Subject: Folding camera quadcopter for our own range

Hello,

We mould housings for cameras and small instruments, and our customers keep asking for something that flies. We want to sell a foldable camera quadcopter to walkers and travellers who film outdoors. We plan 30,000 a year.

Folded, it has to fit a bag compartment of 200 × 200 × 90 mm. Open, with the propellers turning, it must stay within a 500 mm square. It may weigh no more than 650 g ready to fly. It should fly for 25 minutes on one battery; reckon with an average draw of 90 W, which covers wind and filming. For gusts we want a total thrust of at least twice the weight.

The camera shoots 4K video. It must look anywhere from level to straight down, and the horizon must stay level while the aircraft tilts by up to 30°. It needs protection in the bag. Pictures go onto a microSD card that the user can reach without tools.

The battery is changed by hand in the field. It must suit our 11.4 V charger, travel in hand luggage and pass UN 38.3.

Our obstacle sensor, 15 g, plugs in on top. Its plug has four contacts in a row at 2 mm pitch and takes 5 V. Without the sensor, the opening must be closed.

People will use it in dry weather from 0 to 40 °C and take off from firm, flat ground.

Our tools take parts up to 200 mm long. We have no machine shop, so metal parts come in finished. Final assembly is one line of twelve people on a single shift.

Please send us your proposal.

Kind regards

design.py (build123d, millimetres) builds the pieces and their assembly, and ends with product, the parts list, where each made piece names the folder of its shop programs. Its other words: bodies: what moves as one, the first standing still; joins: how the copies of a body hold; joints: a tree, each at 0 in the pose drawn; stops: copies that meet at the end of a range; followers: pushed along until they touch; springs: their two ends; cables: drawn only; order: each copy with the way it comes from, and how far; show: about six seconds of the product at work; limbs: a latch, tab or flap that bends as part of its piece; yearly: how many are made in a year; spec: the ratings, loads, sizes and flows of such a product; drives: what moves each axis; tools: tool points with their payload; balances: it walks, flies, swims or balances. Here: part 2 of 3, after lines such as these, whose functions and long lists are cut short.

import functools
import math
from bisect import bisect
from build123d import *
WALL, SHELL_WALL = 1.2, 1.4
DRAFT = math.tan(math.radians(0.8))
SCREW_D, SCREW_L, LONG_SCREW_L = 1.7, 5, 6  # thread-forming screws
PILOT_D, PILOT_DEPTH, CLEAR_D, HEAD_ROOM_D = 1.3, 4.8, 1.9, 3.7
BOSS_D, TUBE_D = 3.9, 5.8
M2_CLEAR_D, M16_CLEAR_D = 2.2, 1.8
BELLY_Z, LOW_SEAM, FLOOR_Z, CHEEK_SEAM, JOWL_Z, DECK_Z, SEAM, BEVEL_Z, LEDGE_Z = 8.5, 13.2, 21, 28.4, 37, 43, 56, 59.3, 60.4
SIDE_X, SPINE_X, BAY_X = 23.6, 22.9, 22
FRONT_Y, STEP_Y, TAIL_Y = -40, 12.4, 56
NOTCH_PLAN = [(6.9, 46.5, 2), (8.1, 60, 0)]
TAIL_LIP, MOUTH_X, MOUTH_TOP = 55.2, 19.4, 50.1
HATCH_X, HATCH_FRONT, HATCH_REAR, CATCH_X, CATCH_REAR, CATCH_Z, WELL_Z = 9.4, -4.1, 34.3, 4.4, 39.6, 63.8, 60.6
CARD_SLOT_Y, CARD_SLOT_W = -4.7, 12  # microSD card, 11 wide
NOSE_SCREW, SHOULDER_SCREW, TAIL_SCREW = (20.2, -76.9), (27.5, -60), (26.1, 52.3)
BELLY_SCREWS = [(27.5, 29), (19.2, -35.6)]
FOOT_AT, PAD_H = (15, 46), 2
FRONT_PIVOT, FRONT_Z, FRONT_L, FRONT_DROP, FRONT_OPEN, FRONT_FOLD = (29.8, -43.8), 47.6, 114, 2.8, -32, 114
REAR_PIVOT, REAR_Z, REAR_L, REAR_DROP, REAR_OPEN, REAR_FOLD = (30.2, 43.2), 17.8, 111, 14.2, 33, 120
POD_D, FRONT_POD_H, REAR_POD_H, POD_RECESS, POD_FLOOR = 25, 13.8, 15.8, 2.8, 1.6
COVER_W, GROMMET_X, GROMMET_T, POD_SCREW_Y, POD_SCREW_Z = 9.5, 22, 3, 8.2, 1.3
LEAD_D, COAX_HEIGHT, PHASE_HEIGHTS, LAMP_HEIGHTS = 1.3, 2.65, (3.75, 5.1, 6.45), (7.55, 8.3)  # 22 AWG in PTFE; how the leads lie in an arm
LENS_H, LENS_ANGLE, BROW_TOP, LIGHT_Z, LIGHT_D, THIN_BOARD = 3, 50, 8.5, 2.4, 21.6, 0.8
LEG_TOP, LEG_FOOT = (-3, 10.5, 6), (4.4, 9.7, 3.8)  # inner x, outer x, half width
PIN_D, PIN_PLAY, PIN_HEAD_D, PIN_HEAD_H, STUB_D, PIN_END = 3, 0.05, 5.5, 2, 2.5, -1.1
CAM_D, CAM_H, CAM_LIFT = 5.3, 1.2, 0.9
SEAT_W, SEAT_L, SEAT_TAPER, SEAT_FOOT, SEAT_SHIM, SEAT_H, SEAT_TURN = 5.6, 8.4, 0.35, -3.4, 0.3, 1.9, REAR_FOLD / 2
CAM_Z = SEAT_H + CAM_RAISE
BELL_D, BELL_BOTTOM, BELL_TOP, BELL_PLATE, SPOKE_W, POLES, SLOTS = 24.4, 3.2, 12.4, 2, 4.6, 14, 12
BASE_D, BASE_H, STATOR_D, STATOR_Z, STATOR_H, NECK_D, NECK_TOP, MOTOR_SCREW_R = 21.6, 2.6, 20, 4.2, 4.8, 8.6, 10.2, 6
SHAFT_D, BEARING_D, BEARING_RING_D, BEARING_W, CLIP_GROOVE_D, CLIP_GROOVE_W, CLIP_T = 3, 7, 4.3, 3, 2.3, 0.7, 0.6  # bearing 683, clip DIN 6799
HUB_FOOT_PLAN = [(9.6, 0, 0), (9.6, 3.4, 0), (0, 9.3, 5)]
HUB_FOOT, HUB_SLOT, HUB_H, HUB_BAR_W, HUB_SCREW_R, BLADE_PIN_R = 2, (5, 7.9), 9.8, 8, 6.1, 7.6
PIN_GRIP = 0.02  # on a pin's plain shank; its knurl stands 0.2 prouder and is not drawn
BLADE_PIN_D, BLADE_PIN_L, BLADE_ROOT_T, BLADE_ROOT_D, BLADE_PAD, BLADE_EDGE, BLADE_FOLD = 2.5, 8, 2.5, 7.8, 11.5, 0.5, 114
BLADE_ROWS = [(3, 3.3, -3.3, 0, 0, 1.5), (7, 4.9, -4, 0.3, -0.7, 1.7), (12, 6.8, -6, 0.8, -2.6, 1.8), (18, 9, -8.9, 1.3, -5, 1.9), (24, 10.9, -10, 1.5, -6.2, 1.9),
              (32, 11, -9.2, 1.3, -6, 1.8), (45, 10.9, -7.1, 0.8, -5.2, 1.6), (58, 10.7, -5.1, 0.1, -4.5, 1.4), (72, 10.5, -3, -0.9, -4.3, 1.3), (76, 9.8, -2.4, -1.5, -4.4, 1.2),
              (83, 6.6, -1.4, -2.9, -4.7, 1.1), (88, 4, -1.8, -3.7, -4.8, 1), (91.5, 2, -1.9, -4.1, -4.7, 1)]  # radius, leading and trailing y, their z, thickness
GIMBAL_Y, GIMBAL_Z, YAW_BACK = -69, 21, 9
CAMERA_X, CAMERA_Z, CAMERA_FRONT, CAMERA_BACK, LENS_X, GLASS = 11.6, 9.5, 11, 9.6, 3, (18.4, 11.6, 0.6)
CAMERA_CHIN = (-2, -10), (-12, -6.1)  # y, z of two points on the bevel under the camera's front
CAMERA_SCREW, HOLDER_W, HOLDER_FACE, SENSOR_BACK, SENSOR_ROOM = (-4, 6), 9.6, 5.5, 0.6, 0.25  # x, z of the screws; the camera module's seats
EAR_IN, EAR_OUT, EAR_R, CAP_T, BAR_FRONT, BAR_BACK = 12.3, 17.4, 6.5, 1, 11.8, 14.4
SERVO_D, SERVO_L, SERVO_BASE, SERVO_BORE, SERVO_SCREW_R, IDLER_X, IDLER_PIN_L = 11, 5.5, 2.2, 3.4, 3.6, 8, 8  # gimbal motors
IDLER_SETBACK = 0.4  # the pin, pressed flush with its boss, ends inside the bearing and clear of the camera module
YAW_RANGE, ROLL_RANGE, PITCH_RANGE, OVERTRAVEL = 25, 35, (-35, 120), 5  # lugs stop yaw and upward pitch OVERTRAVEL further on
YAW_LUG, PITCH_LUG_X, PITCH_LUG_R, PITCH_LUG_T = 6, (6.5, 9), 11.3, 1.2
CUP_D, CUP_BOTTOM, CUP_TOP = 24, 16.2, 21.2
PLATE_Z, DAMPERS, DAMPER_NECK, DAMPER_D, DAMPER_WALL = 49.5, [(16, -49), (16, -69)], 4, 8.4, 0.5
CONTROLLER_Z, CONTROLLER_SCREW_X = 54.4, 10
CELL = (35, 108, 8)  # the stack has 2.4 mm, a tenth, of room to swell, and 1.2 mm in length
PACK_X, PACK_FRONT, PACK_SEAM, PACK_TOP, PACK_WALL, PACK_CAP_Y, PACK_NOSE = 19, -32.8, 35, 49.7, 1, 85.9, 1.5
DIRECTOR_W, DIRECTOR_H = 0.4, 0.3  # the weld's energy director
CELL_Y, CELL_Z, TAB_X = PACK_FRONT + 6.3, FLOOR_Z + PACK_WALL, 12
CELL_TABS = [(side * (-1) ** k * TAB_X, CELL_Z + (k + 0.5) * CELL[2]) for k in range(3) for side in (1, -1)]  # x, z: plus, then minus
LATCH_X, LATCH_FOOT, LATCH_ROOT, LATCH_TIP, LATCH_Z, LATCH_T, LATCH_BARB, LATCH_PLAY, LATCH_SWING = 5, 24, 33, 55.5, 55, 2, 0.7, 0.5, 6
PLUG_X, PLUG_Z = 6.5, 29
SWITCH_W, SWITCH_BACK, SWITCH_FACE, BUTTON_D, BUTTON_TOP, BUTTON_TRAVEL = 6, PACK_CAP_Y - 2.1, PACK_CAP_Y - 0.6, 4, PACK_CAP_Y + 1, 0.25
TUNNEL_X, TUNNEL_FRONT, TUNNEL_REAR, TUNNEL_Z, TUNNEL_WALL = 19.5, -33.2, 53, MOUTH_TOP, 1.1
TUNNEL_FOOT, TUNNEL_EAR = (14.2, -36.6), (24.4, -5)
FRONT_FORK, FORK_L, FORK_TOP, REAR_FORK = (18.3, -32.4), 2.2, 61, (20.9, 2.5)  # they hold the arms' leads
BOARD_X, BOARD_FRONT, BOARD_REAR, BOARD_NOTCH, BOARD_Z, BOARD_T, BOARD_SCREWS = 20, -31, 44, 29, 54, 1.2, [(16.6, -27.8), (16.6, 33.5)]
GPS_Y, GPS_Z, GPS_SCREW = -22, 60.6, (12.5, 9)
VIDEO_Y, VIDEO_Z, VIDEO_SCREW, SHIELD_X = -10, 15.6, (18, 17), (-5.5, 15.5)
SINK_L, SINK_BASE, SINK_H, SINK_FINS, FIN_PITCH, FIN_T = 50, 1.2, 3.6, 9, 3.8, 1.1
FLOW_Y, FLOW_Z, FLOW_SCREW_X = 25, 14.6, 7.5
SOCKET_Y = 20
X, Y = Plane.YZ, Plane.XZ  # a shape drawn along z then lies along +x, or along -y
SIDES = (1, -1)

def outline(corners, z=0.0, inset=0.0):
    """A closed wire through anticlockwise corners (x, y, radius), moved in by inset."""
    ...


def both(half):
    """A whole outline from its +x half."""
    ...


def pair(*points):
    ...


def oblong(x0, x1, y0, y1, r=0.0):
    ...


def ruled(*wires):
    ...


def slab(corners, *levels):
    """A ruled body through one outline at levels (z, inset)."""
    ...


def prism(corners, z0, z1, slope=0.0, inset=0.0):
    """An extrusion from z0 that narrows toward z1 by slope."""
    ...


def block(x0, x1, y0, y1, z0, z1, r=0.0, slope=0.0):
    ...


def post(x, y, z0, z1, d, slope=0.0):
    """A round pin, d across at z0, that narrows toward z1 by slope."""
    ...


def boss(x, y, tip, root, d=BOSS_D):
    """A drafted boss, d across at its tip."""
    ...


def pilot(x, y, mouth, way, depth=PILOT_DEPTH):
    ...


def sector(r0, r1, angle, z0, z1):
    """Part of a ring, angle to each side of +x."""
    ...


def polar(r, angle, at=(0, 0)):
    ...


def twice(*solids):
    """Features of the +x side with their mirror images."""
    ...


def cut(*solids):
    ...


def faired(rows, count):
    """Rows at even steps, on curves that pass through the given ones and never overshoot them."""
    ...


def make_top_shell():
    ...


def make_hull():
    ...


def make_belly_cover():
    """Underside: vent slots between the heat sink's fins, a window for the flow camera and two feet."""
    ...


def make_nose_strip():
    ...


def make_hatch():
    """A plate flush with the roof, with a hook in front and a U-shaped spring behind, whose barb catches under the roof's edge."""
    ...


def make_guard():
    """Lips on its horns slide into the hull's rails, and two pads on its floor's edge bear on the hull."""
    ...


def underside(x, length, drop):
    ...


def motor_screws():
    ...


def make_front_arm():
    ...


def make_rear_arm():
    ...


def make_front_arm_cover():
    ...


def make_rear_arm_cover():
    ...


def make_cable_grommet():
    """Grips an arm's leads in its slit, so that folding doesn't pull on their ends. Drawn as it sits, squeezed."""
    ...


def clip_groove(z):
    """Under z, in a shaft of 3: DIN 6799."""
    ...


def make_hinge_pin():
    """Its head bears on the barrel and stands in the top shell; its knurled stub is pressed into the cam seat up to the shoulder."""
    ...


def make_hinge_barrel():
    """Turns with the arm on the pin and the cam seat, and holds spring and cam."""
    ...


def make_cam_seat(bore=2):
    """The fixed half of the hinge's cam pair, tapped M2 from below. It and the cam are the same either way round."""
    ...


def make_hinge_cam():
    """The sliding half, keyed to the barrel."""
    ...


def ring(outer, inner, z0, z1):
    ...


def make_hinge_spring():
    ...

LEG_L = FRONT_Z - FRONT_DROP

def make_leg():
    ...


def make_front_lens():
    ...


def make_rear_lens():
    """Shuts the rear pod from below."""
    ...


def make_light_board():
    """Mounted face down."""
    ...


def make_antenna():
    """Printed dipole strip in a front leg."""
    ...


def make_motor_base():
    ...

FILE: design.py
def make_motor_stator():
    """Lamination stack with twelve wound teeth."""
    with BuildPart() as stator:
        with BuildSketch(Plane.XY.offset(STATOR_Z)):
            Circle(STATOR_D / 2)
            Circle(STATOR_D / 2 - 0.7, mode=Mode.SUBTRACT)
            with PolarLocations(STATOR_D / 2, SLOTS, start_angle=180 / SLOTS):
                Rectangle(3, 1.2, mode=Mode.SUBTRACT)
            with PolarLocations(7.3, SLOTS):
                Rectangle(4.6, 1.4)
            Circle(5.5)
            Circle(NECK_D / 2, mode=Mode.SUBTRACT)
        extrude(amount=STATOR_H)
        coil = X * ruled(*(outline(oblong(-half, half, STATOR_Z - 1, STATOR_Z + STATOR_H + 1, 1.1), r) for half, r in ((1.3, 5.7), (2, 9))))
        add([coil.rotate(Axis.Z, k * 360 / SLOTS) for k in range(SLOTS)])
    return stator.part


def make_motor_bell():
    """Four-spoked bell with its magnets and shaft."""
    plate, radius = BELL_TOP - BELL_PLATE, BELL_D / 2
    with BuildPart() as bell:
        add(post(0, 0, BELL_BOTTOM, BELL_TOP, BELL_D))
        fillet(bell.edges().group_by(Axis.Z)[-1], 0.8)
        cut(post(0, 0, 0, plate, BELL_D - 1.6))
        with BuildSketch(Plane.XY.offset(plate)) as windows:
            Circle(10.2)
            Circle(5.6, mode=Mode.SUBTRACT)
            Rectangle(BELL_D, SPOKE_W, mode=Mode.SUBTRACT)
            Rectangle(SPOKE_W, BELL_D, mode=Mode.SUBTRACT)
            fillet(windows.vertices(), 1)
        extrude(amount=BELL_PLATE, mode=Mode.SUBTRACT)
        add([sector(STATOR_D / 2 + 0.25, radius - 0.7, 10, STATOR_Z - 0.3, STATOR_Z + STATOR_H + 0.3).rotate(Axis.Z, k * 360 / POLES) for k in range(POLES)])
        add([post(0, 0, -1.4, BELL_TOP + 6.5, SHAFT_D), post(0, 0, NECK_TOP, plate, BEARING_RING_D - 0.1)])
        cut(clip_groove(0), *(post(0, side * HUB_SCREW_R, plate, BELL_TOP, 2) for side in SIDES))
    return bell.part


@functools.cache
def make_hub():
    """Foot, three posts and the top bar; the blades hang between the outer posts and the bar."""
    span = 2 * BLADE_PIN_R + HUB_BAR_W
    with BuildPart() as hub:
        with BuildSketch():
            SlotOverall(span, HUB_BAR_W)
            for turn in (0, 180):
                add(Face(outline(both(HUB_FOOT_PLAN))).rotate(Axis.Z, turn))
        extrude(amount=HUB_FOOT)
        add([post(side * BLADE_PIN_R, 0, HUB_FOOT, HUB_SLOT[0], HUB_BAR_W - 1) for side in SIDES] + [post(0, 0, HUB_FOOT, HUB_SLOT[1], 5.2)])
        chamfer([e for e in hub.edges().filter_by(GeomType.CIRCLE) if abs(e.arc_center.Z - HUB_SLOT[0]) < 0.01], 0.3)
        with BuildSketch(Plane.XY.offset(HUB_SLOT[1])):
            SlotOverall(span, HUB_BAR_W)
        extrude(amount=HUB_H - HUB_SLOT[1])
        chamfer(hub.edges().group_by(Axis.Z)[-1], 0.5)
        cut(post(0, 0, -1, HUB_H + 1, SHAFT_D + 0.05), *(post(side * BLADE_PIN_R, 0, -1, HUB_H + 1, BLADE_PIN_D - PIN_GRIP) for side in SIDES))
        cut(*(post(0, side * HUB_SCREW_R, -1, HUB_FOOT + 0.1, M2_CLEAR_D) for side in SIDES))
        cut(post(0, 0, -0.1, 0.5, SHAFT_D + 1, 1), *(post(side * BLADE_PIN_R, 0, HUB_H + 0.1, HUB_H - 0.4, BLADE_PIN_D + 0.7, 1) for side in SIDES))  # lead-ins
    return hub.part


def aerofoil(x, lead, trail, z_lead, z_trail, thick, share):
    """Points along a blade's section: share 1 is its back, -1 its face, 0 its mean line."""
    points = []
    for t in (0, 0.06, 0.2, 0.4, 0.6, 0.8, 1):
        camber = 0.05 * max(lead - trail - 7, 0) * 4 * t * (1 - t)
        swell = BLADE_EDGE + (thick - BLADE_EDGE) * min(2.3 * t ** 0.55 * (1 - t) ** 0.6, 1)
        points.append(Vector(x, lead + (trail - lead) * t, z_lead + (z_trail - z_lead) * t + camber + share * swell / 2))
    return points


def blade_rows():
    return faired(BLADE_ROWS, 26)


@functools.cache
def make_blade_ccw():
    """Turns anticlockwise seen from above; built about its pin, along +x."""
    sections = []
    for row in blade_rows():
        back, face = aerofoil(*row, 1), aerofoil(*row, -1)
        sections.append(Wire([Edge.make_spline(back, parameters=[0, 0.1, 0.24, 0.43, 0.62, 0.81, 1]), Edge.make_line(back[-1], face[-1]),
                              Edge.make_spline(face, parameters=[0, 0.1, 0.24, 0.43, 0.62, 0.81, 1]), Edge.make_line(face[0], back[0])]))
    with BuildPart() as blade:
        with BuildSketch():
            with Locations(((BLADE_PAD - BLADE_ROOT_D / 2) / 2, 0)):
                SlotOverall(BLADE_PAD + BLADE_ROOT_D / 2, BLADE_ROOT_D)
        extrude(amount=BLADE_ROOT_T / 2, both=True)
        add(Solid.make_loft(sections))
        cut(post(0, 0, -2, 2, BLADE_PIN_D + 0.15))
    return blade.part


@functools.cache
def make_blade_cw():
    return mirror(make_blade_ccw(), Plane.XZ)


# ---------------------------------------------------------------- Gimbal

def make_gimbal_stator():
    """Fixed half of a gimbal motor, with its Hall sensors and a hollow shaft."""
    with BuildPart() as stator:
        add([post(0, 0, 0, SERVO_BASE, SERVO_D), post(0, 0, 0, SERVO_L - 0.3, SERVO_BORE + 1)])
        cut(post(0, 0, 0, SERVO_L, SERVO_BORE), *(post(side * SERVO_SCREW_R, 0, 0, SERVO_BASE, 1.6) for side in SIDES))
    return stator.part


def make_gimbal_rotor():
    with BuildPart() as rotor:
        add(post(0, 0, SERVO_BASE + 0.05, SERVO_L, SERVO_D))
        cut(post(0, 0, 0, SERVO_L, SERVO_BORE + 1.05), *(post(side * SERVO_SCREW_R, 0, SERVO_L, SERVO_L - 2.5, 1.6) for side in SIDES))
    return rotor.part


def camera_front_body(depth=0.0):
    """Bevelled below, so that it clears the fork when the camera looks back past straight down."""
    face = oblong(-CAMERA_X, CAMERA_X, -CAMERA_Z, CAMERA_Z, 3.4)
    (y0, z0), (y1, z1) = CAMERA_CHIN
    lift = depth * math.hypot(y1 - y0, z1 - z0) / abs(y1 - y0)
    bevel = X * prism([(y0, -14, 0), (y0, z0 + lift, 0), (y1, z1 + lift, 0), (y1, -14, 0)], -14, 14)
    return Y * slab(face, (-depth, depth), (CAMERA_FRONT - 2.4 - depth * 0.3, depth + 0.2), (CAMERA_FRONT - depth * 1.5, 1.2 + depth * 0.6)) - bevel


def camera_back_body(depth=0.0):
    rows = [(-depth, 0, CAMERA_Z), (4, 0.1, CAMERA_Z - 0.2), (7.6 - depth * 0.6, 0.2, 6.9 + depth * 0.2), (CAMERA_BACK - depth, 0.8, 4.2 + depth * 0.4)]
    return Y * ruled(*(outline(oblong(-CAMERA_X + side, CAMERA_X - side, -high, high, 3.4), -y, depth) for y, side, high in rows))


def camera_cradles(body, way):
    """Ribs that seat the pitch motor's rotor and the idler bearing."""
    add([Y * block(x0, x1, -9, 9, 0, way * 12, slope=-DRAFT / 1.5) & body for x0, x1 in ((-8.7, -7.5), (IDLER_X + 0.4, CAMERA_X - 0.3))])
    cut(X * post(0, 0, -13, -9.2, SERVO_D + 0.5), X * post(0, 0, -10, -6.7, SERVO_D + 0.06), X * post(0, 0, IDLER_X, IDLER_X + BEARING_W, BEARING_D), X * post(0, 0, IDLER_X + 1, 13, BEARING_D - 1.2))


@functools.cache
def make_camera_front():
    width, height, thick = GLASS
    with BuildPart() as case:
        add(camera_front_body())
        cut(camera_front_body(1.1))
        camera_cradles(camera_front_body(0.5), 1)
        x, z = CAMERA_SCREW
        add([Y * block(x - 1.7, x + 1.7, side * (z - 1.7), side * 12, 0, 12, 1.6, -DRAFT) & camera_front_body(0.5) for side in SIDES])
        cut(*(Y * pilot(x, side * z, 0, 1) for side in SIDES))
        # Four ribs key the camera module's square holder and give it the shoulder on which it is glued
        half = HOLDER_W / 2 + 0.03
        ribs = [Y * block(LENS_X + a * 2.8, LENS_X + a * 3.9, b * inner, b * 12, face, 12, slope=-DRAFT * 0.7) for a in SIDES for b in SIDES for inner, face in ((half + 0.04, 1.6), (half - 1, HOLDER_FACE))]
        add([rib & camera_front_body(0.5) for rib in ribs])
        cut(Y * block(-width / 2 - 0.05, width / 2 + 0.05, -height / 2 - 0.05, height / 2 + 0.05, CAMERA_FRONT - thick, 12, 2.8), Y * post(LENS_X, 0, 8, 12, 9.1))
    return case.part


@functools.cache
def make_camera_back():
    with BuildPart() as case:
        add(camera_back_body())
        y, z = polar(PITCH_LUG_R, OVERTRAVEL - PITCH_RANGE[0] + math.degrees(PITCH_LUG_T / 2 / PITCH_LUG_R))
        add(X * prism([(y - 1.4, z - 1.2, 0), (y, z, 0), (y - 1.3, z + 1.2, 0), (y - 4, z + 1.4, 0)], *PITCH_LUG_X))  # meets the fork's tooth
        cut(camera_back_body(1.1))
        reach = Pos(0, -SENSOR_BACK, 0) * camera_back_body(1.2) + (camera_back_body(0.5) & block(-12, 12, 0, 12, -12, 12))
        add([Y * block(LENS_X - 0.5, LENS_X + 0.5, side * 3, side * 10, SENSOR_BACK - SENSOR_ROOM, -12, slope=-DRAFT * 0.7) & reach for side in SIDES])  # they catch the module in a crash
        add([Y * boss(CAMERA_SCREW[0], side * CAMERA_SCREW[1], 0, -12, TUBE_D - 0.3) & camera_back_body(0.5) for side in SIDES])
        camera_cradles(camera_back_body(0.5), -1)
        for side in SIDES:
            cut(Y * post(CAMERA_SCREW[0], side * CAMERA_SCREW[1], -WALL, -12, HEAD_ROOM_D - 0.2, -DRAFT), Y * post(CAMERA_SCREW[0], side * CAMERA_SCREW[1], 1, -2, CLEAR_D))
    return case.part


def make_camera_glass():
    with BuildPart() as glass:
        with BuildSketch(Y.offset(CAMERA_FRONT)):
            RectangleRounded(*GLASS[:2], 2.8)
        extrude(amount=-GLASS[2])
    return glass.part


def make_camera_module():
    """Lens barrel, holder and sensor board, with the gimbal's inertial sensor on its back."""
    half = HOLDER_W / 2
    with BuildPart() as module:
        add([Y * post(LENS_X, 0, 5, CAMERA_FRONT - GLASS[2] - 0.1, 9), Y * block(LENS_X - half, LENS_X + half, -half, half, 1.4, HOLDER_FACE, 1)])
        add([Y * block(LENS_X - 5, LENS_X + half, -5, 5, SENSOR_BACK, 1.4, 1), Y * block(LENS_X + 1.5, LENS_X + 4, -1.5, 1.5, SENSOR_BACK - 0.8, SENSOR_BACK)])
        cut(Y * post(LENS_X, 0, CAMERA_FRONT, CAMERA_FRONT - 2, 9, 1.3))
    return module.part


EAR_PLAN = [(-EAR_R, -EAR_R, EAR_R - 0.1), (BAR_BACK, -EAR_R, 0), (BAR_BACK, EAR_R, 0), (-EAR_R, EAR_R, EAR_R - 0.1)]


def beside_ear():
    """All that lies outside the drafted inner face of the +x ear."""
    return prism([(EAR_IN + (BAR_FRONT + 10) * DRAFT * 0.75, -10, 0), (60, -10, 0), (60, 17, 0), (EAR_IN, 17, 0), (EAR_IN, BAR_FRONT, 0)], -10, 10)


@functools.cache
def make_fork():
    """Carries the camera on its pitch axis and turns on the roll motor."""
    web = EAR_IN + WALL
    with BuildPart() as fork:
        add(twice(X * prism(EAR_PLAN, EAR_IN, EAR_OUT, DRAFT) & beside_ear()))
        add(X * block(-5.2, 5.2, -2.6, 2.6, -EAR_IN, -EAR_IN - 0.5, 2.5))  # seat of the pitch motor
        add(block(-EAR_IN - 0.5, EAR_IN + 0.5, BAR_FRONT, BAR_BACK - 0.1, 0.2 - EAR_R, EAR_R - 0.2))
        add(Y * post(0, 0, -BAR_FRONT - 1, -BAR_BACK, SERVO_D + 0.6))  # seat of the roll motor
        add(block(*PITCH_LUG_X, PITCH_LUG_R - 0.7, BAR_FRONT + 0.1, -PITCH_LUG_T / 2, PITCH_LUG_T / 2))  # the tooth that ends the pitch
        cut(*twice(X * prism(EAR_PLAN, web, EAR_OUT + 1, -DRAFT, WALL)))
        # Idler pin's boss, motor screws and the cable's way
        add(X * boss(0, 0, IDLER_X + IDLER_SETBACK + IDLER_PIN_L, web - 0.1, 5.6))
        cut(X * post(0, 0, 10, 19, PIN_D - PIN_GRIP), X * post(0, 0, -10, -15, SERVO_BORE + 0.4), *(X * post(side * SERVO_SCREW_R, 0, -10, -15, M16_CLEAR_D) for side in SIDES))
        cut(block(-15, 0, BAR_FRONT - 2, BAR_FRONT + 1.3, -SERVO_BORE / 2, SERVO_BORE / 2), Y * post(0, 0, -10, -15, SERVO_BORE + 0.4))
        for side in SIDES:
            cut(Y * post(0, side * SERVO_SCREW_R, -10, WALL - BAR_BACK, 3.5), Y * post(0, side * SERVO_SCREW_R, -10, -15, M16_CLEAR_D))
    return fork.part


@functools.cache
def make_ear_cap():
    """Built along z, its seat at z = 0."""
    with BuildPart() as cap:
        add([slab(EAR_PLAN, (0, 0.1), (CAP_T - 0.4, 0.1), (CAP_T, 0.5)), prism(EAR_PLAN, 0, -1.2, inset=WALL + 0.05)])
        cut(prism(EAR_PLAN, 0, -2, inset=WALL + 1.05), post(0, 0, CAP_T + 0.1, CAP_T - 0.15, 1.4))
    return cap.part


def roll_seat(reach=0.0):
    """What the roll motor and its screws take out of the yaw arm's leg."""
    seat = BAR_BACK + SERVO_L
    holes = [Y * post(x, 0, -seat + 0.1, -seat - 3, d) for x, d in ((0, SERVO_BORE + 0.4), (SERVO_SCREW_R, M16_CLEAR_D), (-SERVO_SCREW_R, M16_CLEAR_D))]
    return (Y * post(0, 0, -seat, -seat + 1 + reach, SERVO_D + 0.3)).fuse(*holes)


def cable_way(reach=0.0):
    """Through the top of the leg."""
    seat = BAR_BACK + SERVO_L
    return Y * block(-2, 2, CUP_BOTTOM - 4.3, CUP_BOTTOM - 0.3, -seat + 1.5, -seat - 2 - reach)


def yaw_lug(angle, z0, z1):
    """One on the cup's rim swings between two under the plate."""
    return sector(CUP_D / 2 - 1.08, CUP_D / 2 - 0.02, YAW_LUG, z0, z1).rotate(Axis.Z, angle)


@functools.cache
def make_yaw_arm():
    """A cup round the yaw motor, and a ribbed leg down to the roll motor."""
    seat, floor = BAR_BACK + SERVO_L, CUP_BOTTOM + WALL
    with BuildPart() as part:
        add(slab(oblong(-7, 7, seat - 0.7, seat + 3.6), (floor, 0), (-EAR_R - 0.4, 0.3)))
        cut(slab(oblong(-5.8, 5.8, seat + WALL + 0.2, 30), (CUP_BOTTOM, 0.2), (-EAR_R - 1, -0.1)))
        add(Y * prism(both([(4, -EAR_R - 0.3, 3), (7.2, -3.4, 3), (7.2, 30, 0)]), -30, 0), mode=Mode.INTERSECT)
        add(post(0, YAW_BACK, CUP_TOP, CUP_BOTTOM, CUP_D, DRAFT))
        cut(post(0, YAW_BACK, CUP_TOP + 1, floor, CUP_D - 2.2, DRAFT), roll_seat())
        cut(post(0, YAW_BACK, 15, 19, SERVO_BORE + 0.4), *(post(side * SERVO_SCREW_R, YAW_BACK, 15, 19, M16_CLEAR_D) for side in SIDES))
        cut(cable_way())
        add(Pos(0, YAW_BACK) * yaw_lug(90, CUP_TOP - 0.1, CUP_TOP + 3.5))
    return part.part


YAW_TOP = GIMBAL_Z + CUP_BOTTOM + WALL + SERVO_L


@functools.cache
def make_gimbal_plate():
    """Rides on the four dampers; built about the yaw axis."""
    (x, rear), (_, front) = ((a, b - GIMBAL_Y - YAW_BACK) for a, b in DAMPERS)
    with BuildPart() as plate:
        add(block(-x - 3.4, x + 3.4, front - 3.4, rear + 3.4, PLATE_Z, PLATE_Z + WALL, 3.4))
        add([post(0, 0, YAW_TOP, PLATE_Z + 0.1, 13.4, -0.1), *twice(boss(CONTROLLER_SCREW_X, 0, CONTROLLER_Z, PLATE_Z + 0.5))])
        for side in SIDES:
            lug = polar(CUP_D / 2 - 0.55, 90 + side * (YAW_RANGE + OVERTRAVEL + 2 * YAW_LUG))
            add(boss(*lug, GIMBAL_Z + CUP_TOP + 1, PLATE_Z + 0.1, CUP_D * math.radians(YAW_LUG) - 0.1))
        way = block(-SERVO_BORE / 2 - 0.2, SERVO_BORE / 2 + 0.2, -3.5, 3.5, 40, 50, 1.8)
        cut(post(0, 0, YAW_TOP + WALL, PLATE_Z + 2, 11.2, -0.1), way, *(post(side * SERVO_SCREW_R, 0, 40, YAW_TOP + 2, M16_CLEAR_D) for side in SIDES))
        cut(*(post(a, b, 45, 55, DAMPER_NECK) for a, b in pair((x, rear), (x, front))), *twice(pilot(CONTROLLER_SCREW_X, 0, CONTROLLER_Z, -1, 5.2)))
    return plate.part


def make_damper():
    """Thin-walled silicone ball with a groove at each end."""
    top, neck, collar = PLATE_Z - DECK_Z, DAMPER_NECK / 2, DAMPER_NECK / 2 + 0.4
    low, high, middle = WALL + 0.5, top - 0.5, (top + WALL) / 2
    with BuildPart() as damper:
        with BuildSketch(Plane.XZ):
            with BuildLine():
                centre = DAMPER_D / 2 - (high - low) / 2
                Polyline((collar, low), (collar, WALL), (neck, WALL), (neck, 0), (2.6, 0), (neck, -1.2), (1, -1.2), (1, low + DAMPER_WALL), (centre, low + DAMPER_WALL))
                ThreePointArc((centre, low + DAMPER_WALL), (DAMPER_D / 2 - DAMPER_WALL, middle), (centre, high - DAMPER_WALL))
                Polyline((centre, high - DAMPER_WALL), (1, high - DAMPER_WALL), (1, top + WALL + 1.2), (neck, top + WALL + 1.2), (2.6, top + WALL), (neck, top + WALL), (neck, top), (collar, top), (collar, high))
                ThreePointArc((collar, high), (DAMPER_D / 2, middle), (collar, low))
            make_face()
        revolve(axis=Axis.Z)
    return damper.part


# ---------------------------------------------------------------- Battery

PACK_PLAN = both([(PACK_X - PACK_NOSE, PACK_FRONT, 0), (PACK_X, PACK_FRONT + PACK_NOSE, 0), (PACK_X, TAIL_Y + 0.3, 0), (SPINE_X + 0.3, TAIL_Y + 0.3, 0),
                  (SPINE_X - 0.3, PACK_CAP_Y - 0.9, 1.2), (0, PACK_CAP_Y + 1, 120)])


def pack_half(way, depth=0.0):
    """The case above (way 1) or below its seam, with its chamfered nose and the cap that shuts the tail."""
    face = PACK_TOP if way > 0 else FLOOR_Z
    reach = PACK_NOSE + 0.2 + depth * math.sqrt(2)
    nose = X * (Pos(PACK_FRONT, face) * Rot(0, 0, 45) * block(*(side * reach / math.sqrt(2) for side in SIDES * 2), -30, 30))
    return prism(PACK_PLAN, PACK_SEAM - way * depth, face - way * depth, DRAFT, depth) - nose


def button_hole(grow=0.0):
    return Y * post(0, PACK_SEAM, -SWITCH_FACE, -BUTTON_TOP - 2, BUTTON_D + 0.4 + grow)


@functools.cache
def make_battery_case():
    with BuildPart() as case:
        foot, crest = PACK_SEAM - 0.01, PACK_SEAM + DIRECTOR_H
        outer, inner = (slab(PACK_PLAN, (foot, (PACK_WALL - side * DIRECTOR_W) / 2), (crest, PACK_WALL / 2 - side * 0.02)) for side in SIDES)
        add([pack_half(-1), outer - inner])  # the ridge melts into the lid's rim
        cut(pack_half(-1, PACK_WALL), block(-PLUG_X - 0.1, PLUG_X + 0.1, PACK_FRONT - 1, PACK_FRONT + 2, PLUG_Z, PACK_SEAM + 1, slope=-DRAFT), button_hole())
        add(block(-2.6, 2.6, SWITCH_BACK - 1, SWITCH_BACK, PACK_SEAM + 1, CELL_Z - 0.1, slope=-DRAFT * 0.7))  # cradle of the power switch
        add(twice(block(1.4, 2.4, SWITCH_BACK - 0.5, SWITCH_FACE + 0.3, PACK_SEAM - SWITCH_W / 2, CELL_Z - 0.1, slope=-DRAFT * 0.7)))
    return case.part


def latch_blister(depth=0.0):
    """The hollow root of the latch."""
    foot, slope = PACK_TOP - PACK_WALL / 2, (LATCH_Z - PACK_TOP) / (LATCH_ROOT - 1 - LATCH_FOOT)
    top, back, shift = LATCH_Z - depth * LATCH_T, LATCH_ROOT - depth * 1.5, depth * 2.2
    side = [(LATCH_FOOT + shift + (foot - depth - PACK_TOP) / slope, foot - depth, 0), (back, foot - depth, 0), (back - depth * 0.1, top, 0), (LATCH_FOOT + shift + (top - PACK_TOP) / slope, top, 0)]
    return X * prism(side, -9, 9) & block(-LATCH_X + depth, LATCH_X - depth, 0, 70, PACK_TOP - 2, 60, slope=DRAFT)


def under_latch(end):
    """The gap under the tongue, which opens toward the tail."""
    rise = (end - LATCH_ROOT) * DRAFT * 0.7
    return [(LATCH_ROOT, PACK_TOP + 0.33, 0.4), (end, PACK_TOP + 0.33 - rise, 0), (end, LATCH_Z - LATCH_T + rise, 0), (LATCH_ROOT, LATCH_Z - LATCH_T, 0.8)]

def latch_profile():
    barb, foot = NOTCH_PLAN[0][1] - SHELL_WALL - LATCH_PLAY, PACK_TOP - PACK_WALL / 2
    return [(LATCH_ROOT - 0.5, foot, 0), (PACK_CAP_Y - 0.7, foot, 0), (PACK_CAP_Y - 0.7, PACK_TOP + 1, 0), (LATCH_TIP, PACK_TOP + 1, 0), (LATCH_TIP, LATCH_Z, 0), (barb, LATCH_Z, 0),
            (barb, TAIL_LIP + LATCH_BARB, 0), (barb - 0.6, TAIL_LIP + LATCH_BARB, 0), (barb - 3.6, LATCH_Z, 0), (LATCH_ROOT - 0.5, LATCH_Z, 0)]


@functools.cache
def make_battery_lid():
    """Closed all over. The latch frees at about 5 N, and pressed home its tip stops on the lid."""
    with BuildPart() as lid:
        latch = X * prism(latch_profile(), -9, 9) & block(-LATCH_X, LATCH_X, 0, 70, PACK_TOP - 2, 60, slope=DRAFT)
        add([pack_half(1), latch_blister(), latch - X * prism(under_latch(PACK_CAP_Y), -9, 9)])
        cut(pack_half(1, PACK_WALL), latch_blister(PACK_WALL), button_hole())
        # Tongues at the nose and behind the shoulders locate the case
        add(twice(block(PACK_X - PACK_WALL - 1.1, PACK_X - PACK_WALL - 0.1, PACK_FRONT + 2, PACK_FRONT + 3.2, PACK_SEAM - 1.5, PACK_SEAM + 0.1, slope=-DRAFT),
                  block(PACK_X - PACK_WALL - 1.15, PACK_X - 0.6, PACK_FRONT + 0.6, PACK_FRONT + 3.25, PACK_SEAM, PACK_TOP - 0.5, slope=-DRAFT) & pack_half(1, PACK_WALL / 2)))
        add(twice(block(PLUG_X + 5, PLUG_X + 6.2, PACK_FRONT + 1.1, PACK_FRONT + 2.2, PACK_SEAM - 1.5, PACK_SEAM + 0.1, slope=-DRAFT),
                  block(PLUG_X + 4.95, PLUG_X + 6.25, PACK_FRONT + 0.6, PACK_FRONT + 2.25, PACK_SEAM, PACK_TOP - 0.5, slope=-DRAFT * 0.7) & pack_half(1, PACK_WALL / 2)))
        add(twice(block(PACK_X + 1, PACK_X + 2.2, TAIL_Y + 1.45, TAIL_Y + 3.5, PACK_SEAM - 1.5, PACK_SEAM + 0.1, slope=-DRAFT),
                  block(PACK_X + 0.95, SPINE_X - 0.4, TAIL_Y + 0.9, TAIL_Y + 4, PACK_SEAM, PACK_TOP - 0.5, slope=-DRAFT) & pack_half(1, PACK_WALL / 2)))
    return lid.part


def make_cell():
    with BuildPart() as cell:
        Box(*CELL, align=(Align.CENTER, Align.MIN, Align.MIN))
        fillet(cell.edges().filter_by(Axis.Y), 1.5)
    return cell.part


def make_switch():
    with BuildPart() as switch:
        add(Y * block(-SWITCH_W / 2, SWITCH_W / 2, PACK_SEAM - SWITCH_W / 2, PACK_SEAM + SWITCH_W / 2, -SWITCH_BACK - 0.04, -SWITCH_FACE, 0.5))
        cut(Y * post(0, PACK_SEAM, -SWITCH_FACE, -SWITCH_FACE + 0.6 + BUTTON_TRAVEL, BUTTON_D + 0.06))
    return switch.part


def make_button():
    with BuildPart() as button:
        add(Y * post(0, PACK_SEAM, -SWITCH_FACE + 0.6, -BUTTON_TOP, BUTTON_D))
        fillet(button.edges().sort_by(Axis.Y)[-1], 0.4)
    return button.part


def make_insulator():
    """Lies between the cells' tabs and the protection board, with a hole for each lead."""
    with BuildPart() as sheet:
        with BuildSketch(Y.offset(-CELL_Y)):
            with Locations((0, CELL_Z + 1.5 * CELL[2])):
                Rectangle(CELL[0], 3 * CELL[2])
            with Locations(*CELL_TABS):
                Circle(1.2, mode=Mode.SUBTRACT)
            with Locations(*pair((CELL[0] / 2, CELL_Z + 2 * CELL[2]))):
                Circle(1, mode=Mode.SUBTRACT)
        extrude(amount=0.3)
    return sheet.part


def make_protection_board():
    """Joins the cells in series; carries fuse, balancer, thermistor, cut-off transistors and the female blade plug."""
    face = PACK_FRONT + 3.4
    with BuildPart() as board:
        add([block(-16.5, 16.5, face, face + 1, CELL_Z, PACK_TOP - PACK_WALL - 0.1), block(-PLUG_X, PLUG_X, PACK_FRONT + 0.1, face, PLUG_Z, PACK_SEAM)])
        add([block(x - 2.5, x + 2.5, face - 1, face, 37, 43) for x in (-10, -3, 4)])
        cut(*(block(x - 0.3, x + 0.3, PACK_FRONT, face, PLUG_Z + 1, PACK_SEAM - 1) for x in (-4.5, -1.5, 1.5, 4.5)))
    return board.part


def make_battery_socket():
    with BuildPart() as socket:
        add([block(-PLUG_X - 0.8, PLUG_X + 0.8, FRONT_Y + WALL - 0.15, TUNNEL_FRONT - TUNNEL_WALL - 0.05, PLUG_Z, PACK_SEAM), block(-PLUG_X, PLUG_X, TUNNEL_FRONT - 2, PACK_FRONT + 0.1, PLUG_Z, PACK_SEAM)])
        add([block(x - 0.3, x + 0.3, PACK_FRONT, PACK_FRONT + 3.2, PLUG_Z + 1.2, PACK_SEAM - 1.2) for x in (-4.5, -1.5, 1.5, 4.5)])
    return socket.part


def tunnel_body(depth=0.0):
    return prism(oblong(-TUNNEL_X, TUNNEL_X, TUNNEL_FRONT, TUNNEL_REAR - TUNNEL_WALL + depth * 4), FLOOR_Z - depth, TUNNEL_Z + TUNNEL_WALL - depth, DRAFT, depth - TUNNEL_WALL)


def tunnel_windows():
    ear = TUNNEL_EAR[1]
    return [block(-PLUG_X - 0.1, PLUG_X + 0.1, TUNNEL_FRONT - 2, TUNNEL_FRONT + 1, PACK_SEAM + 0.05, FLOOR_Z - 1, slope=-DRAFT), *twice(block(18, 28, ear - 3.2, ear + 3.2, TUNNEL_Z, FLOOR_Z - 1, slope=-DRAFT))]


@functools.cache
def make_battery_tunnel():
    """Guides the battery, walls it off from the rear arms' leads and carries the flight board."""
    roof_z, (ear_x, ear_y), finger = TUNNEL_Z + TUNNEL_WALL, TUNNEL_EAR, REAR_FORK[0] + LEAD_D / 2 + 0.1
    with BuildPart() as tunnel:
        add(tunnel_body())
        cut(tunnel_body(TUNNEL_WALL), *tunnel_windows(), block(-LATCH_X - 1, LATCH_X + 1, LATCH_FOOT - 1.5, 70, TUNNEL_Z - 1, roof_z + 1, 1))
        add(twice(block(18, ear_x + 2.4, ear_y - 2.8, ear_y + 2.8, TUNNEL_Z, roof_z, 1), block(finger, finger + 1.6, ear_y, REAR_FORK[1] + 6, TUNNEL_Z, roof_z, 0.5),
                  block(TUNNEL_FOOT[0] - 3, TUNNEL_FOOT[0] + 3, FRONT_Y + 1.4, TUNNEL_FRONT - 0.6, FLOOR_Z, FLOOR_Z + TUNNEL_WALL)))
        add([boss(x, y, BOARD_Z, roof_z - 0.1) for x, y in pair(*BOARD_SCREWS)])
        prongs = [FRONT_FORK[0] + side * (LEAD_D / 2 + 0.6) for side in SIDES]
        add(twice(*(block(x - 0.5, x + 0.5, FRONT_FORK[1] - FORK_L / 2, FRONT_FORK[1] + FORK_L / 2, FORK_TOP, roof_z - 0.1, slope=-DRAFT * 0.7) for x in prongs)))
        cut(*(post(x, y, z - 1, z + 2, CLEAR_D) for at, z in ((TUNNEL_EAR, TUNNEL_Z), (TUNNEL_FOOT, FLOOR_Z)) for x, y in pair(at)), *(pilot(x, y, BOARD_Z, -1) for x, y in pair(*BOARD_SCREWS)))
        with BuildSketch(Plane.XY.offset(TUNNEL_Z - 1)):
            with Locations((0, -2)), GridLocations(0, 9, 1, 5):
                SlotOverall(22, 4)
        extrude(amount=3, mode=Mode.SUBTRACT)
    return tunnel.part


# ---------------------------------------------------------------- Boards

def plate(corners, thick, holes):
    with BuildPart() as board:
        add(prism(corners, 0, thick))
        cut(*(post(x, y, -1, thick + 1, CLEAR_D) for x, y in holes))
    return board.part


BOARD_PLAN = both([(BOARD_X, BOARD_FRONT, 2), (BOARD_X, BOARD_REAR, 2), (LATCH_X + 1.5, BOARD_REAR, 1), (LATCH_X + 1.5, BOARD_NOTCH, 1)])  # notched for the battery's latch
NOSE_BOARD_PLAN = both([(21.2, -3.3, 0), (23.4, -1.4, 0), (23.4, 3, 0), (12, 5.4, 0)])  # it also carries the compass, far from the motors' currents


def make_flight_board():
    return plate(BOARD_PLAN, BOARD_T, pair(*BOARD_SCREWS))


def make_nose_light_board():
    return plate(NOSE_BOARD_PLAN, THIN_BOARD, pair((NOSE_SCREW[0], 0)))


def make_receiver():
    """Satellite receiver with an 18 mm patch; its board's top face is at z = 0."""
    x, y = GPS_SCREW
    with BuildPart() as unit:
        add(plate(oblong(-x - 2.5, x + 2.5, -y - 3, y + 3, 2), 1, pair((x, y), (x, -y))).moved(Pos(0, 0, -1)))
        add([block(-9, 9, -9, 9, 0, 4, 1.5), block(-7, 7, -6, 6, -1, -2.6), block(-4, 4, y - 1, y + 3, -1, -3)])
    return unit.part


def make_video_module():
    """Encoder and radio under a shield, with the microSD socket at the right edge."""
    x, y = VIDEO_SCREW
    card = CARD_SLOT_Y - VIDEO_Y
    with BuildPart() as unit:
        add(plate(oblong(-x - 3.6, x + 3.6, -y - 3, y + 3, 2), 1, pair((x, y), (x, -y))))
        add([block(*SHIELD_X, -14, 14, 0, -2, 1), block(-x - 3.6, -8, card - 6.5, card + 6.5, 0, -1.8), block(-8, 8, -6, 8, 1, 2.2), block(-4, 4, -y - 3, -y + 1, 1, 2.9)])
        cut(block(-x - 4, -10, card - 5.6, card + 5.6, -0.4, -1.5))
    return unit.part


def sink_profile():
    half = ((SINK_FINS - 1) * FIN_PITCH + FIN_T) / 2
    points = [(half, 0), (-half, 0)]
    for k in range(SINK_FINS):
        x = k * FIN_PITCH - half
        points += [(x, -SINK_BASE)] * (k > 0) + [(x, -SINK_H), (x + FIN_T, -SINK_H)] + [(x + FIN_T, -SINK_BASE)] * (k < SINK_FINS - 1)
    return points


def make_heat_sink():
    with BuildPart() as sink:
        with BuildSketch(Plane.XZ):
            Polygon(*sink_profile(), align=None)
        extrude(amount=SINK_L / 2, both=True)
    return sink.part


def make_flow_module():
    with BuildPart() as unit:
        add(plate(oblong(-FLOW_SCREW_X - 2.5, FLOW_SCREW_X + 2.5, -6, 6, 1.5), THIN_BOARD, pair((FLOW_SCREW_X, 0))))
        add([block(-4, 4, -4, 4, 0, -2.5), post(0, 0, -2.5, BELLY_Z + 0.3 - FLOW_Z, 7), block(-3, 3, -6, -3, THIN_BOARD, 2.6)])
    return unit.part


def make_gimbal_controller():
    with BuildPart() as unit:
        add(plate(oblong(-CONTROLLER_SCREW_X - 2.5, CONTROLLER_SCREW_X + 2.5, -9, 9, 2), THIN_BOARD, pair((CONTROLLER_SCREW_X, 0))))
        add([block(-3.5, 3.5, -6, 1, THIN_BOARD, 1.7), block(-4, 4, 5, 9, THIN_BOARD, 3), block(-3, 3, -1.5, 1.5, 0, -1.2)])
    return unit.part


def make_tower_socket():
    with BuildPart() as socket:
        add([block(-5, 5, -1.5, 1.5, -2.6, 0), block(-6, 6, -2.5, 2.5, 0, 2.6)])
        cut(*(post(x, 0, 2.6, -1, 0.9) for x in (-3, -1, 1, 3)))
    return socket.part


# ---------------------------------------------------------------- Standard parts

def screw(d, length, head_d, head_h, point=0.0):
    """Pan head with a cross recess; the shank points to -z."""
    with BuildPart() as part:
        with BuildSketch(Plane.XZ):
            tip = [(0, -length), (d * 0.1, -length), (d / 2, point - length)] if point else [(0, -length), (d * 0.38, -length), (d / 2, d * 0.12 - length)]
            Polygon(*tip, (d / 2, 0), (head_d / 2, 0), (head_d / 2, head_h * 0.5), (head_d * 0.32, head_h), (0, head_h), align=None)
        revolve(axis=Axis.Z)
        with BuildSketch(Plane.XY.offset(head_h)):
            Rectangle(d, d * 0.22)
            Rectangle(d * 0.22, d)
        extrude(amount=-head_h * 0.6, mode=Mode.SUBTRACT)
    return part.part


def dowel(d, length):
    with BuildPart() as pin:
        Cylinder(d / 2, length, align=(Align.CENTER, Align.CENTER, Align.MIN))
        chamfer(pin.edges().filter_by(GeomType.CIRCLE), d / 10)
    return pin.part


def make_clip():
    with BuildPart() as clip:
        with BuildSketch():
            Circle(3)
            Circle(CLIP_GROOVE_D / 2, mode=Mode.SUBTRACT)
            Polygon((0, -0.97), (4, -1.6), (4, 1.6), (0, 0.97), align=None, mode=Mode.SUBTRACT)
        extrude(amount=CLIP_T)
    return clip.part


def make_pad():
    with BuildPart() as pad:
        add(post(0, 0, 0, -PAD_H, 8, 0.32))
    return pad.part


# ---------------------------------------------------------------- Places

class Corner:
    """One arm with its rotor. side: 1 is left; spin: 1 is anticlockwise; hub and blades: their angles as they stand."""

    def __init__(self, name, front, side, spin, hub, blades):
        self.name, self.front, self.side, self.spin, self.hub_angle, self.folds = name, front, side, spin, hub, blades
        (x, y), z, self.length, self.drop, opened, fold = ((FRONT_PIVOT, FRONT_Z, FRONT_L, FRONT_DROP, FRONT_OPEN, FRONT_FOLD) if front else (REAR_PIVOT, REAR_Z, REAR_L, REAR_DROP, REAR_OPEN, -REAR_FOLD))
        self.heading, self.fold = (opened if side > 0 else 180 - opened), side * fold
        self.root = Pos(side * x, y, z) * Rot(0, 0, self.heading)
        self.seat = self.root * Rot(0, 0, math.copysign(SEAT_TURN, self.fold))
        self.slope = math.degrees(math.atan(underside(GROMMET_X, self.length, self.drop) - underside(GROMMET_X + 1, self.length, self.drop)))
        self.grommet = self.root * Pos(GROMMET_X, 0, underside(GROMMET_X, self.length, self.drop) + WALL) * Rot(0, self.slope, 0) * Pos(0, 0, -WALL)
        self.pod = self.root * Pos(self.length, 0, -self.drop)
        self.motor = self.pod * Pos(0, 0, (FRONT_POD_H if front else REAR_POD_H) - POD_RECESS)
        self.bell = Pos(self.motor.position) * Rot(0, 0, hub)
        self.hub = self.bell * Pos(0, 0, BELL_TOP)
        self.pins = [self.hub * Rot(0, 0, turn) * Pos(BLADE_PIN_R, 0, 0) for turn in (0, 180)]
        self.blades = [pin * Pos(0, 0, HUB_SLOT[1] - BLADE_ROOT_T / 2) * Rot(0, 0, angle) for pin, angle in zip(self.pins, blades)]


CORNERS = [Corner("front left", True, 1, -1, -69, (111, 97)), Corner("front right", True, -1, 1, -29, (33, -2)),
           Corner("rear left", False, 1, 1, -137, (-75, -78)), Corner("rear right", False, -1, -1, -128, (-81, -34))]
FRONTS, REARS = CORNERS[:2], CORNERS[2:]
UNDER = Rot(180, 0, 0)  # turns a screw so that it is driven upward
GIMBAL = Pos(0, GIMBAL_Y, GIMBAL_Z)
YAW_Y = GIMBAL_Y + YAW_BACK
SERVOS = [Pos(0, YAW_Y, YAW_TOP) * UNDER, GIMBAL * Pos(0, BAR_BACK + SERVO_L, 0) * Y.location, GIMBAL * Pos(-EAR_IN, 0, 0) * X.location]  # yaw, roll, pitch
SERVO_ROTORS = [SERVOS[0], SERVOS[1] * Rot(0, 0, 90), SERVOS[2]]
IDLER = GIMBAL * Pos(IDLER_X, 0, 0) * X.location
LEG_LEAN = math.degrees(math.atan((LEG_TOP[1] - LEG_FOOT[1]) / (LEG_L - WALL)))
PHASE_PADS, LAMP_PADS, PAD_X = {True: (-20.3, -16.3, -12.3), False: (25, 21, 17)}, {True: (-24.2, -22.6), False: (14.7, 13.1)}, 18.1  # y on the flight board, front and rear
SUPPLY_PADS, LAMP_LEADS, NOSE_LEADS = (2.3, -28.2), (-4.6, 1.6), [(x, 4) for x in (4, 2, 0, -2, -4)]
BOARD_PLUGS = {"gimbal": (-17.4, -4), "video": (17.4, -4), "receiver": (-12.2, -3.6), "nose": (12.2, -3.4), "tower": (13, 40.5)}


def spot(place, x=0.0, y=0.0, z=0.0):
    return [round(v, 2) for v in (place * Pos(x, y, z)).position]


def way(place, x, y, z):
    return [round(v, 3) for v in ((place * Pos(x, y, z)).position - place.position).normalized()]


if __name__ == "__main__":
    shell_screw, long_screw = screw(SCREW_D, SCREW_L, 3.2, 1.4, 1.4), screw(SCREW_D, LONG_SCREW_L, 3.2, 1.4, 1.4)
    m2_screw, hinge_screw, m16_screw = screw(2, 4, 4, 1.6), screw(2, 3, 4, 1.6), screw(1.6, 3, 3.2, 1.3)
    outer_ring, inner_ring = ring(BEARING_D, BEARING_RING_D + 0.1, 0, BEARING_W), ring(BEARING_RING_D, SHAFT_D, 0, BEARING_W)
    hinge_pin, blade_pin, spring, clip, light, antenna = make_hinge_pin(), dowel(BLADE_PIN_D, BLADE_PIN_L), make_hinge_spring(), make_clip(), make_light_board(), make_antenna()
    base, stator, bell, servo_stator, servo_rotor = make_motor_base(), make_motor_stator(), make_motor_bell(), make_gimbal_stator(), make_gimbal_rotor()
    damper, cell, pad, grommet = make_damper(), make_cell(), make_pad(), make_cable_grommet()
    washer = ring(6, BLADE_PIN_D + 0.2, HUB_SLOT[0], HUB_SLOT[1] - BLADE_ROOT_T)  # waved; drawn flat at its fitted height
    bearing_seats = [c.motor * Pos(0, 0, z) for c in CORNERS for z in (0, NECK_TOP - BEARING_W)]
    corners_of = lambda y, at: pair((at[0], y - at[1]), (at[0], y + at[1]))
    assembly = Compound(children=[
        Location() * make_hull(),  # Hull-1
        Location() * make_top_shell(),  # Top shell-1
        Location() * make_belly_cover(),  # Belly cover-1
        Location() * make_nose_strip(),  # Nose strip-1
        Location() * make_hatch(),  # Hatch-1
        Location() * make_guard(),  # Gimbal guard-1
        Location() * make_battery_tunnel(),  # Battery tunnel-1
        *[Pos(x, y, PAD_H) * pad for x, y in pair(FOOT_AT)],  # Pad
        *[Pos(x, y, z) * UNDER * shell_screw for at, z in ((SHOULDER_SCREW, SEAM - WALL), (TAIL_SCREW, CHEEK_SEAM - WALL)) for x, y in pair(at)],  # Shell screw
        *[Pos(x, y, SEAM - THIN_BOARD - 1) * UNDER * long_screw for x, y in pair(NOSE_SCREW)],  # Nose screw
        *[Pos(x, y, BELLY_Z + 1.4) * UNDER * shell_screw for x, y in pair(*BELLY_SCREWS)],  # Belly screw
        *[Pos(x, y, z + TUNNEL_WALL) * shell_screw for at, z in ((TUNNEL_FOOT, FLOOR_Z), (TUNNEL_EAR, TUNNEL_Z)) for x, y in pair(at)],  # Tunnel screw
        *[c.root * make_front_arm() for c in FRONTS],  # Front arm
        *[c.root * make_rear_arm() for c in REARS],  # Rear arm
        *[c.root * make_front_arm_cover() for c in FRONTS],  # Front arm cover
        *[c.root * make_rear_arm_cover() for c in REARS],  # Rear arm cover
        *[c.grommet * grommet for c in CORNERS],  # Cable grommet
        *[c.root * hinge_pin for c in CORNERS],  # Hinge pin
        *[c.root * make_hinge_barrel() for c in CORNERS],  # Hinge barrel
        *[c.root * Pos(0, 0, SEAT_FOOT - WALL) * UNDER * hinge_screw for c in CORNERS],  # Hinge screw
        *[c.seat * make_cam_seat() for c in CORNERS],  # Cam seat
        *[c.root * Pos(0, 0, CAM_Z) * make_hinge_cam() for c in CORNERS],  # Hinge cam
        *[c.root * Pos(0, 0, CAM_Z + CAM_H) * spring for c in CORNERS],  # Hinge spring
        *[c.pod * make_leg() for c in FRONTS],  # Leg
        *[c.pod * Pos(LEG_TOP[1] - WALL, 0, 0.2) * Rot(0, LEG_LEAN, 0) * Pos(0, 0, -2) * antenna for c in FRONTS],  # Antenna
        *[c.pod * make_front_lens() for c in FRONTS],  # Front lens
        *[c.pod * make_rear_lens() for c in REARS],  # Rear lens
        *[c.pod * Pos(0, 0, LIGHT_Z + THIN_BOARD) * UNDER * light for c in FRONTS],  # Green light board
        *[c.pod * Pos(0, 0, LIGHT_Z + THIN_BOARD) * UNDER * light for c in REARS],  # Red light board
        *[c.pod * Pos(0, side * POD_SCREW_Y, POD_SCREW_Z) * UNDER * long_screw for c in CORNERS for side in SIDES],  # Pod screw
        *[c.motor * base for c in CORNERS],  # Motor base
        *[c.motor * stator for c in CORNERS],  # Motor stator
        *[c.bell * bell for c in CORNERS],  # Motor bell
        *[place * outer_ring for place in bearing_seats],  # Motor bearing outer ring
        *[place * inner_ring for place in bearing_seats],  # Motor bearing inner ring
        *[c.bell * Pos(0, 0, -CLIP_T - 0.02) * clip for c in CORNERS],  # Shaft clip
        *[c.motor * Pos(x, y, -POD_FLOOR) * UNDER * m2_screw for c in CORNERS for x, y in motor_screws()],  # Motor screw
        *[c.hub * make_hub() for c in CORNERS],  # Propeller hub
        *[c.hub * Pos(0, side * HUB_SCREW_R, HUB_FOOT) * m2_screw for c in CORNERS for side in SIDES],  # Hub screw
        *[place * make_blade_cw() for c in CORNERS if c.spin < 0 for place in c.blades],  # Clockwise blade
        *[place * make_blade_ccw() for c in CORNERS if c.spin > 0 for place in c.blades],  # Anticlockwise blade
        *[place * washer for c in CORNERS for place in c.pins],  # Blade washer
        *[place * Pos(0, 0, HUB_H - BLADE_PIN_L - 0.1) * blade_pin for c in CORNERS for place in c.pins],  # Blade pin
        *[Pos(x, y, DECK_Z) * damper for x, y in pair(*DAMPERS)],  # Damper
        Pos(0, YAW_Y, 0) * make_gimbal_plate(),  # Gimbal plate-1
        GIMBAL * make_yaw_arm(),  # Yaw arm-1
        GIMBAL * make_fork(),  # Camera fork-1
        *[GIMBAL * Rot(0, turn, 0) * Pos(EAR_OUT, 0, 0) * X.location * make_ear_cap() for turn in (0, 180)],  # Ear cap
        GIMBAL * make_camera_front(),  # Camera front-1
        GIMBAL * make_camera_back(),  # Camera back-1
        GIMBAL * make_camera_glass(),  # Camera glass-1
        GIMBAL * make_camera_module(),  # Camera module-1
        *[GIMBAL * Pos(CAMERA_SCREW[0], WALL, side * CAMERA_SCREW[1]) * Y.location * UNDER * shell_screw for side in SIDES],  # Camera screw
        IDLER * outer_ring,  # Idler outer ring-1
        IDLER * inner_ring,  # Idler inner ring-1
        IDLER * Pos(0, 0, IDLER_SETBACK) * dowel(PIN_D, IDLER_PIN_L),  # Idler pin-1
        *[place * servo_stator for place in SERVOS],  # Gimbal stator
        *[place * servo_rotor for place in SERVO_ROTORS],  # Gimbal rotor
        *[place * Pos(side * SERVO_SCREW_R, 0, -grip) * UNDER * m16_screw for place, grip in zip(SERVOS, (WALL, WALL + 0.22, WALL)) for side in SIDES],  # Stator screw
        *[place * Pos(side * SERVO_SCREW_R, 0, SERVO_L + WALL) * m16_screw for place in SERVO_ROTORS[:2] for side in SIDES],  # Rotor screw
        Pos(0, YAW_Y, CONTROLLER_Z) * make_gimbal_controller(),  # Gimbal controller-1
        *[Pos(side * CONTROLLER_SCREW_X, YAW_Y, CONTROLLER_Z + THIN_BOARD) * shell_screw for side in SIDES],  # Controller screw
        Location() * make_battery_case(),  # Battery case-1
        Location() * make_battery_lid(),  # Battery lid-1
        *[Pos(0, CELL_Y, CELL_Z + k * CELL[2]) * cell for k in range(3)],  # Cell
        Location() * make_switch(),  # Power switch-1
        Location() * make_button(),  # Power button-1
        Location() * make_insulator(),  # Insulator-1
        Location() * make_protection_board(),  # Protection board-1
        Location() * make_battery_socket(),  # Battery socket-1
        Pos(0, 0, BOARD_Z) * make_flight_board(),  # Flight board-1
        *[Pos(x, y, BOARD_Z + BOARD_T) * shell_screw for x, y in pair(*BOARD_SCREWS)],  # Board screw
        Pos(0, NOSE_SCREW[1], SEAM - THIN_BOARD) * make_nose_light_board(),  # Nose light board-1
        Pos(0, GPS_Y, GPS_Z) * make_receiver(),  # Satellite receiver-1
        *[Pos(x, y, GPS_Z - 1) * UNDER * shell_screw for x, y in corners_of(GPS_Y, GPS_SCREW)],  # Receiver screw
        Pos(0, SOCKET_Y, WELL_Z) * make_tower_socket(),  # Tower socket-1
        Pos(0, VIDEO_Y, VIDEO_Z) * make_video_module(),  # Video module-1
        *[Pos(x, y, VIDEO_Z) * UNDER * shell_screw for x, y in corners_of(VIDEO_Y, VIDEO_SCREW)],  # Video screw
        Pos(0, VIDEO_Y, VIDEO_Z - 2) * make_heat_sink(),  # Heat sink-1
        Pos(0, FLOW_Y, FLOW_Z) * make_flow_module(),  # Flow camera-1
        *[Pos(side * FLOW_SCREW_X, FLOW_Y, FLOW_Z + THIN_BOARD) * shell_screw for side in SIDES],  # Flow screw
    ])


# ---------------------------------------------------------------- Product

UP, DOWN, AHEAD, ASTERN, LEFT, RIGHT = [0, 0, 1], [0, 0, -1], [0, -1, 0], [0, 1, 0], [1, 0, 0], [-1, 0, 0]
GREY, BLACK, ARM_GREY, SMOKE = "#45464a plastic", "#141416 plastic", "#33363d plastic", "#6b6450 clear"
MOTOR, SERVO = "brushless outrunner motor 2005, 1100 rpm/V, 11.4 V, 7 A", "brushless gimbal motor 11 x 5.5, 5 V, hollow shaft, with Hall sensors"


def copies(name, *numbers):
    return [f"{name}-{n}" for n in numbers]


def nth(name, k, each):
    """The copies that belong to corner k."""
    return copies(name, *range(k * each + 1, (k + 1) * each + 1))


def put(names, source=None, travel=15):
    names = [names] if isinstance(names, str) else names
    return {"put": names, "from": source, "travel": travel} if source else {"put": names}


def made(folder, material, finish, **more):
    return {"folder": folder, "material": material, "finish": finish, **more}


def tapped(d, pitch, points, z0, z1):
    return [{"male": False, "d": d, "pitch": pitch, "from": [x, y, z0], "to": [x, y, z1]} for x, y in points]


pieces = {
    "Hull": made("hull", "ABS", GREY), "Top shell": made("top_shell", "ABS", GREY), "Belly cover": made("belly_cover", "ABS", GREY), "Hatch": made("hatch", "ABS", GREY),
    "Nose strip": made("nose_strip", "PC", SMOKE), "Gimbal guard": made("guard", "PC", SMOKE, flexible=True), "Battery tunnel": made("battery_tunnel", "ABS", BLACK),
    "Front arm": made("front_arm", "PA6-GF30", ARM_GREY), "Rear arm": made("rear_arm", "PA6-GF30", ARM_GREY),
    "Front arm cover": made("front_arm_cover", "PA6-GF30", ARM_GREY), "Rear arm cover": made("rear_arm_cover", "PA6-GF30", ARM_GREY),
    **{name: made(name.lower().replace(" ", "_"), "case-hardening steel 16MnCr5", "blackened steel") for name in ("Hinge barrel", "Hinge cam")},
    "Cam seat": made("cam_seat", "case-hardening steel 16MnCr5", "blackened steel", threads=tapped(2, 0.4, [(0, 0)], SEAT_FOOT, PIN_END - 0.1)), "Hinge spring": made("hinge_spring", "spring steel", "steel"),
    "Hinge pin": made("hinge_pin", "cold-heading steel C10C", "zinc steel"), "Cable grommet": made("cable_grommet", "TPE", "black rubber"),
    "Leg": made("leg", "ABS", ARM_GREY), "Front lens": made("front_lens", "PC", SMOKE), "Rear lens": made("rear_lens", "PC", "clear"),
    "Green light board": made("green_light_board", "FR4", "green"), "Red light board": made("red_light_board", "FR4", "green"),
    "Nose light board": made("nose_light_board", "FR4", "green"), "Flight board": made("flight_board", "FR4", "green"),
    "Propeller hub": made("hub", "PA6-GF30", BLACK), "Clockwise blade": made("blade_cw", "PA6-GF30", BLACK), "Anticlockwise blade": made("blade_ccw", "PA6-GF30", BLACK),
    "Gimbal plate": made("gimbal_plate", "PA6-GF30", BLACK), "Yaw arm": made("yaw_arm", "PA6-GF30", BLACK), "Camera fork": made("fork", "PA6-GF30", BLACK), "Ear cap": made("ear_cap", "ABS", BLACK),
    "Camera front": made("camera_front", "ABS", BLACK), "Camera back": made("camera_back", "ABS", BLACK),
    "Battery case": made("battery_case", "PC-ABS V0", GREY), "Battery lid": made("battery_lid", "PC-ABS V0", GREY), "Heat sink": made("heat_sink", "aluminium 6063-T6", "aluminium"),
    **{f"{name} screw": {"bought": f"TAPPING {SCREW_D}x{SCREW_L}", "finish": "blackened steel"} for name in ("Shell", "Belly", "Tunnel", "Camera", "Controller", "Board", "Receiver", "Video", "Flow")},
    **{f"{name} screw": {"bought": f"TAPPING {SCREW_D}x{LONG_SCREW_L}", "finish": "blackened steel"} for name in ("Nose", "Pod")},
    # The screws that go into motors and hinges carry a patch of threadlocker
    **{f"{name} screw": {"bought": size, "finish": "blackened steel"} for name, size in (("Motor", "ISO7045 M2x4"), ("Hub", "ISO7045 M2x4"), ("Stator", "ISO7045 M1.6x3"), ("Rotor", "ISO7045 M1.6x3"))},
    "Hinge screw": {"bought": "ISO7045 M2x3", "finish": "blackened steel"},
    "Blade washer": {"bought": "wave spring washer 2.7 x 6 x 0.1, 0.7 high, 4 N at 0.4", "material": "spring steel", "finish": "blackened steel", "flexible": True},
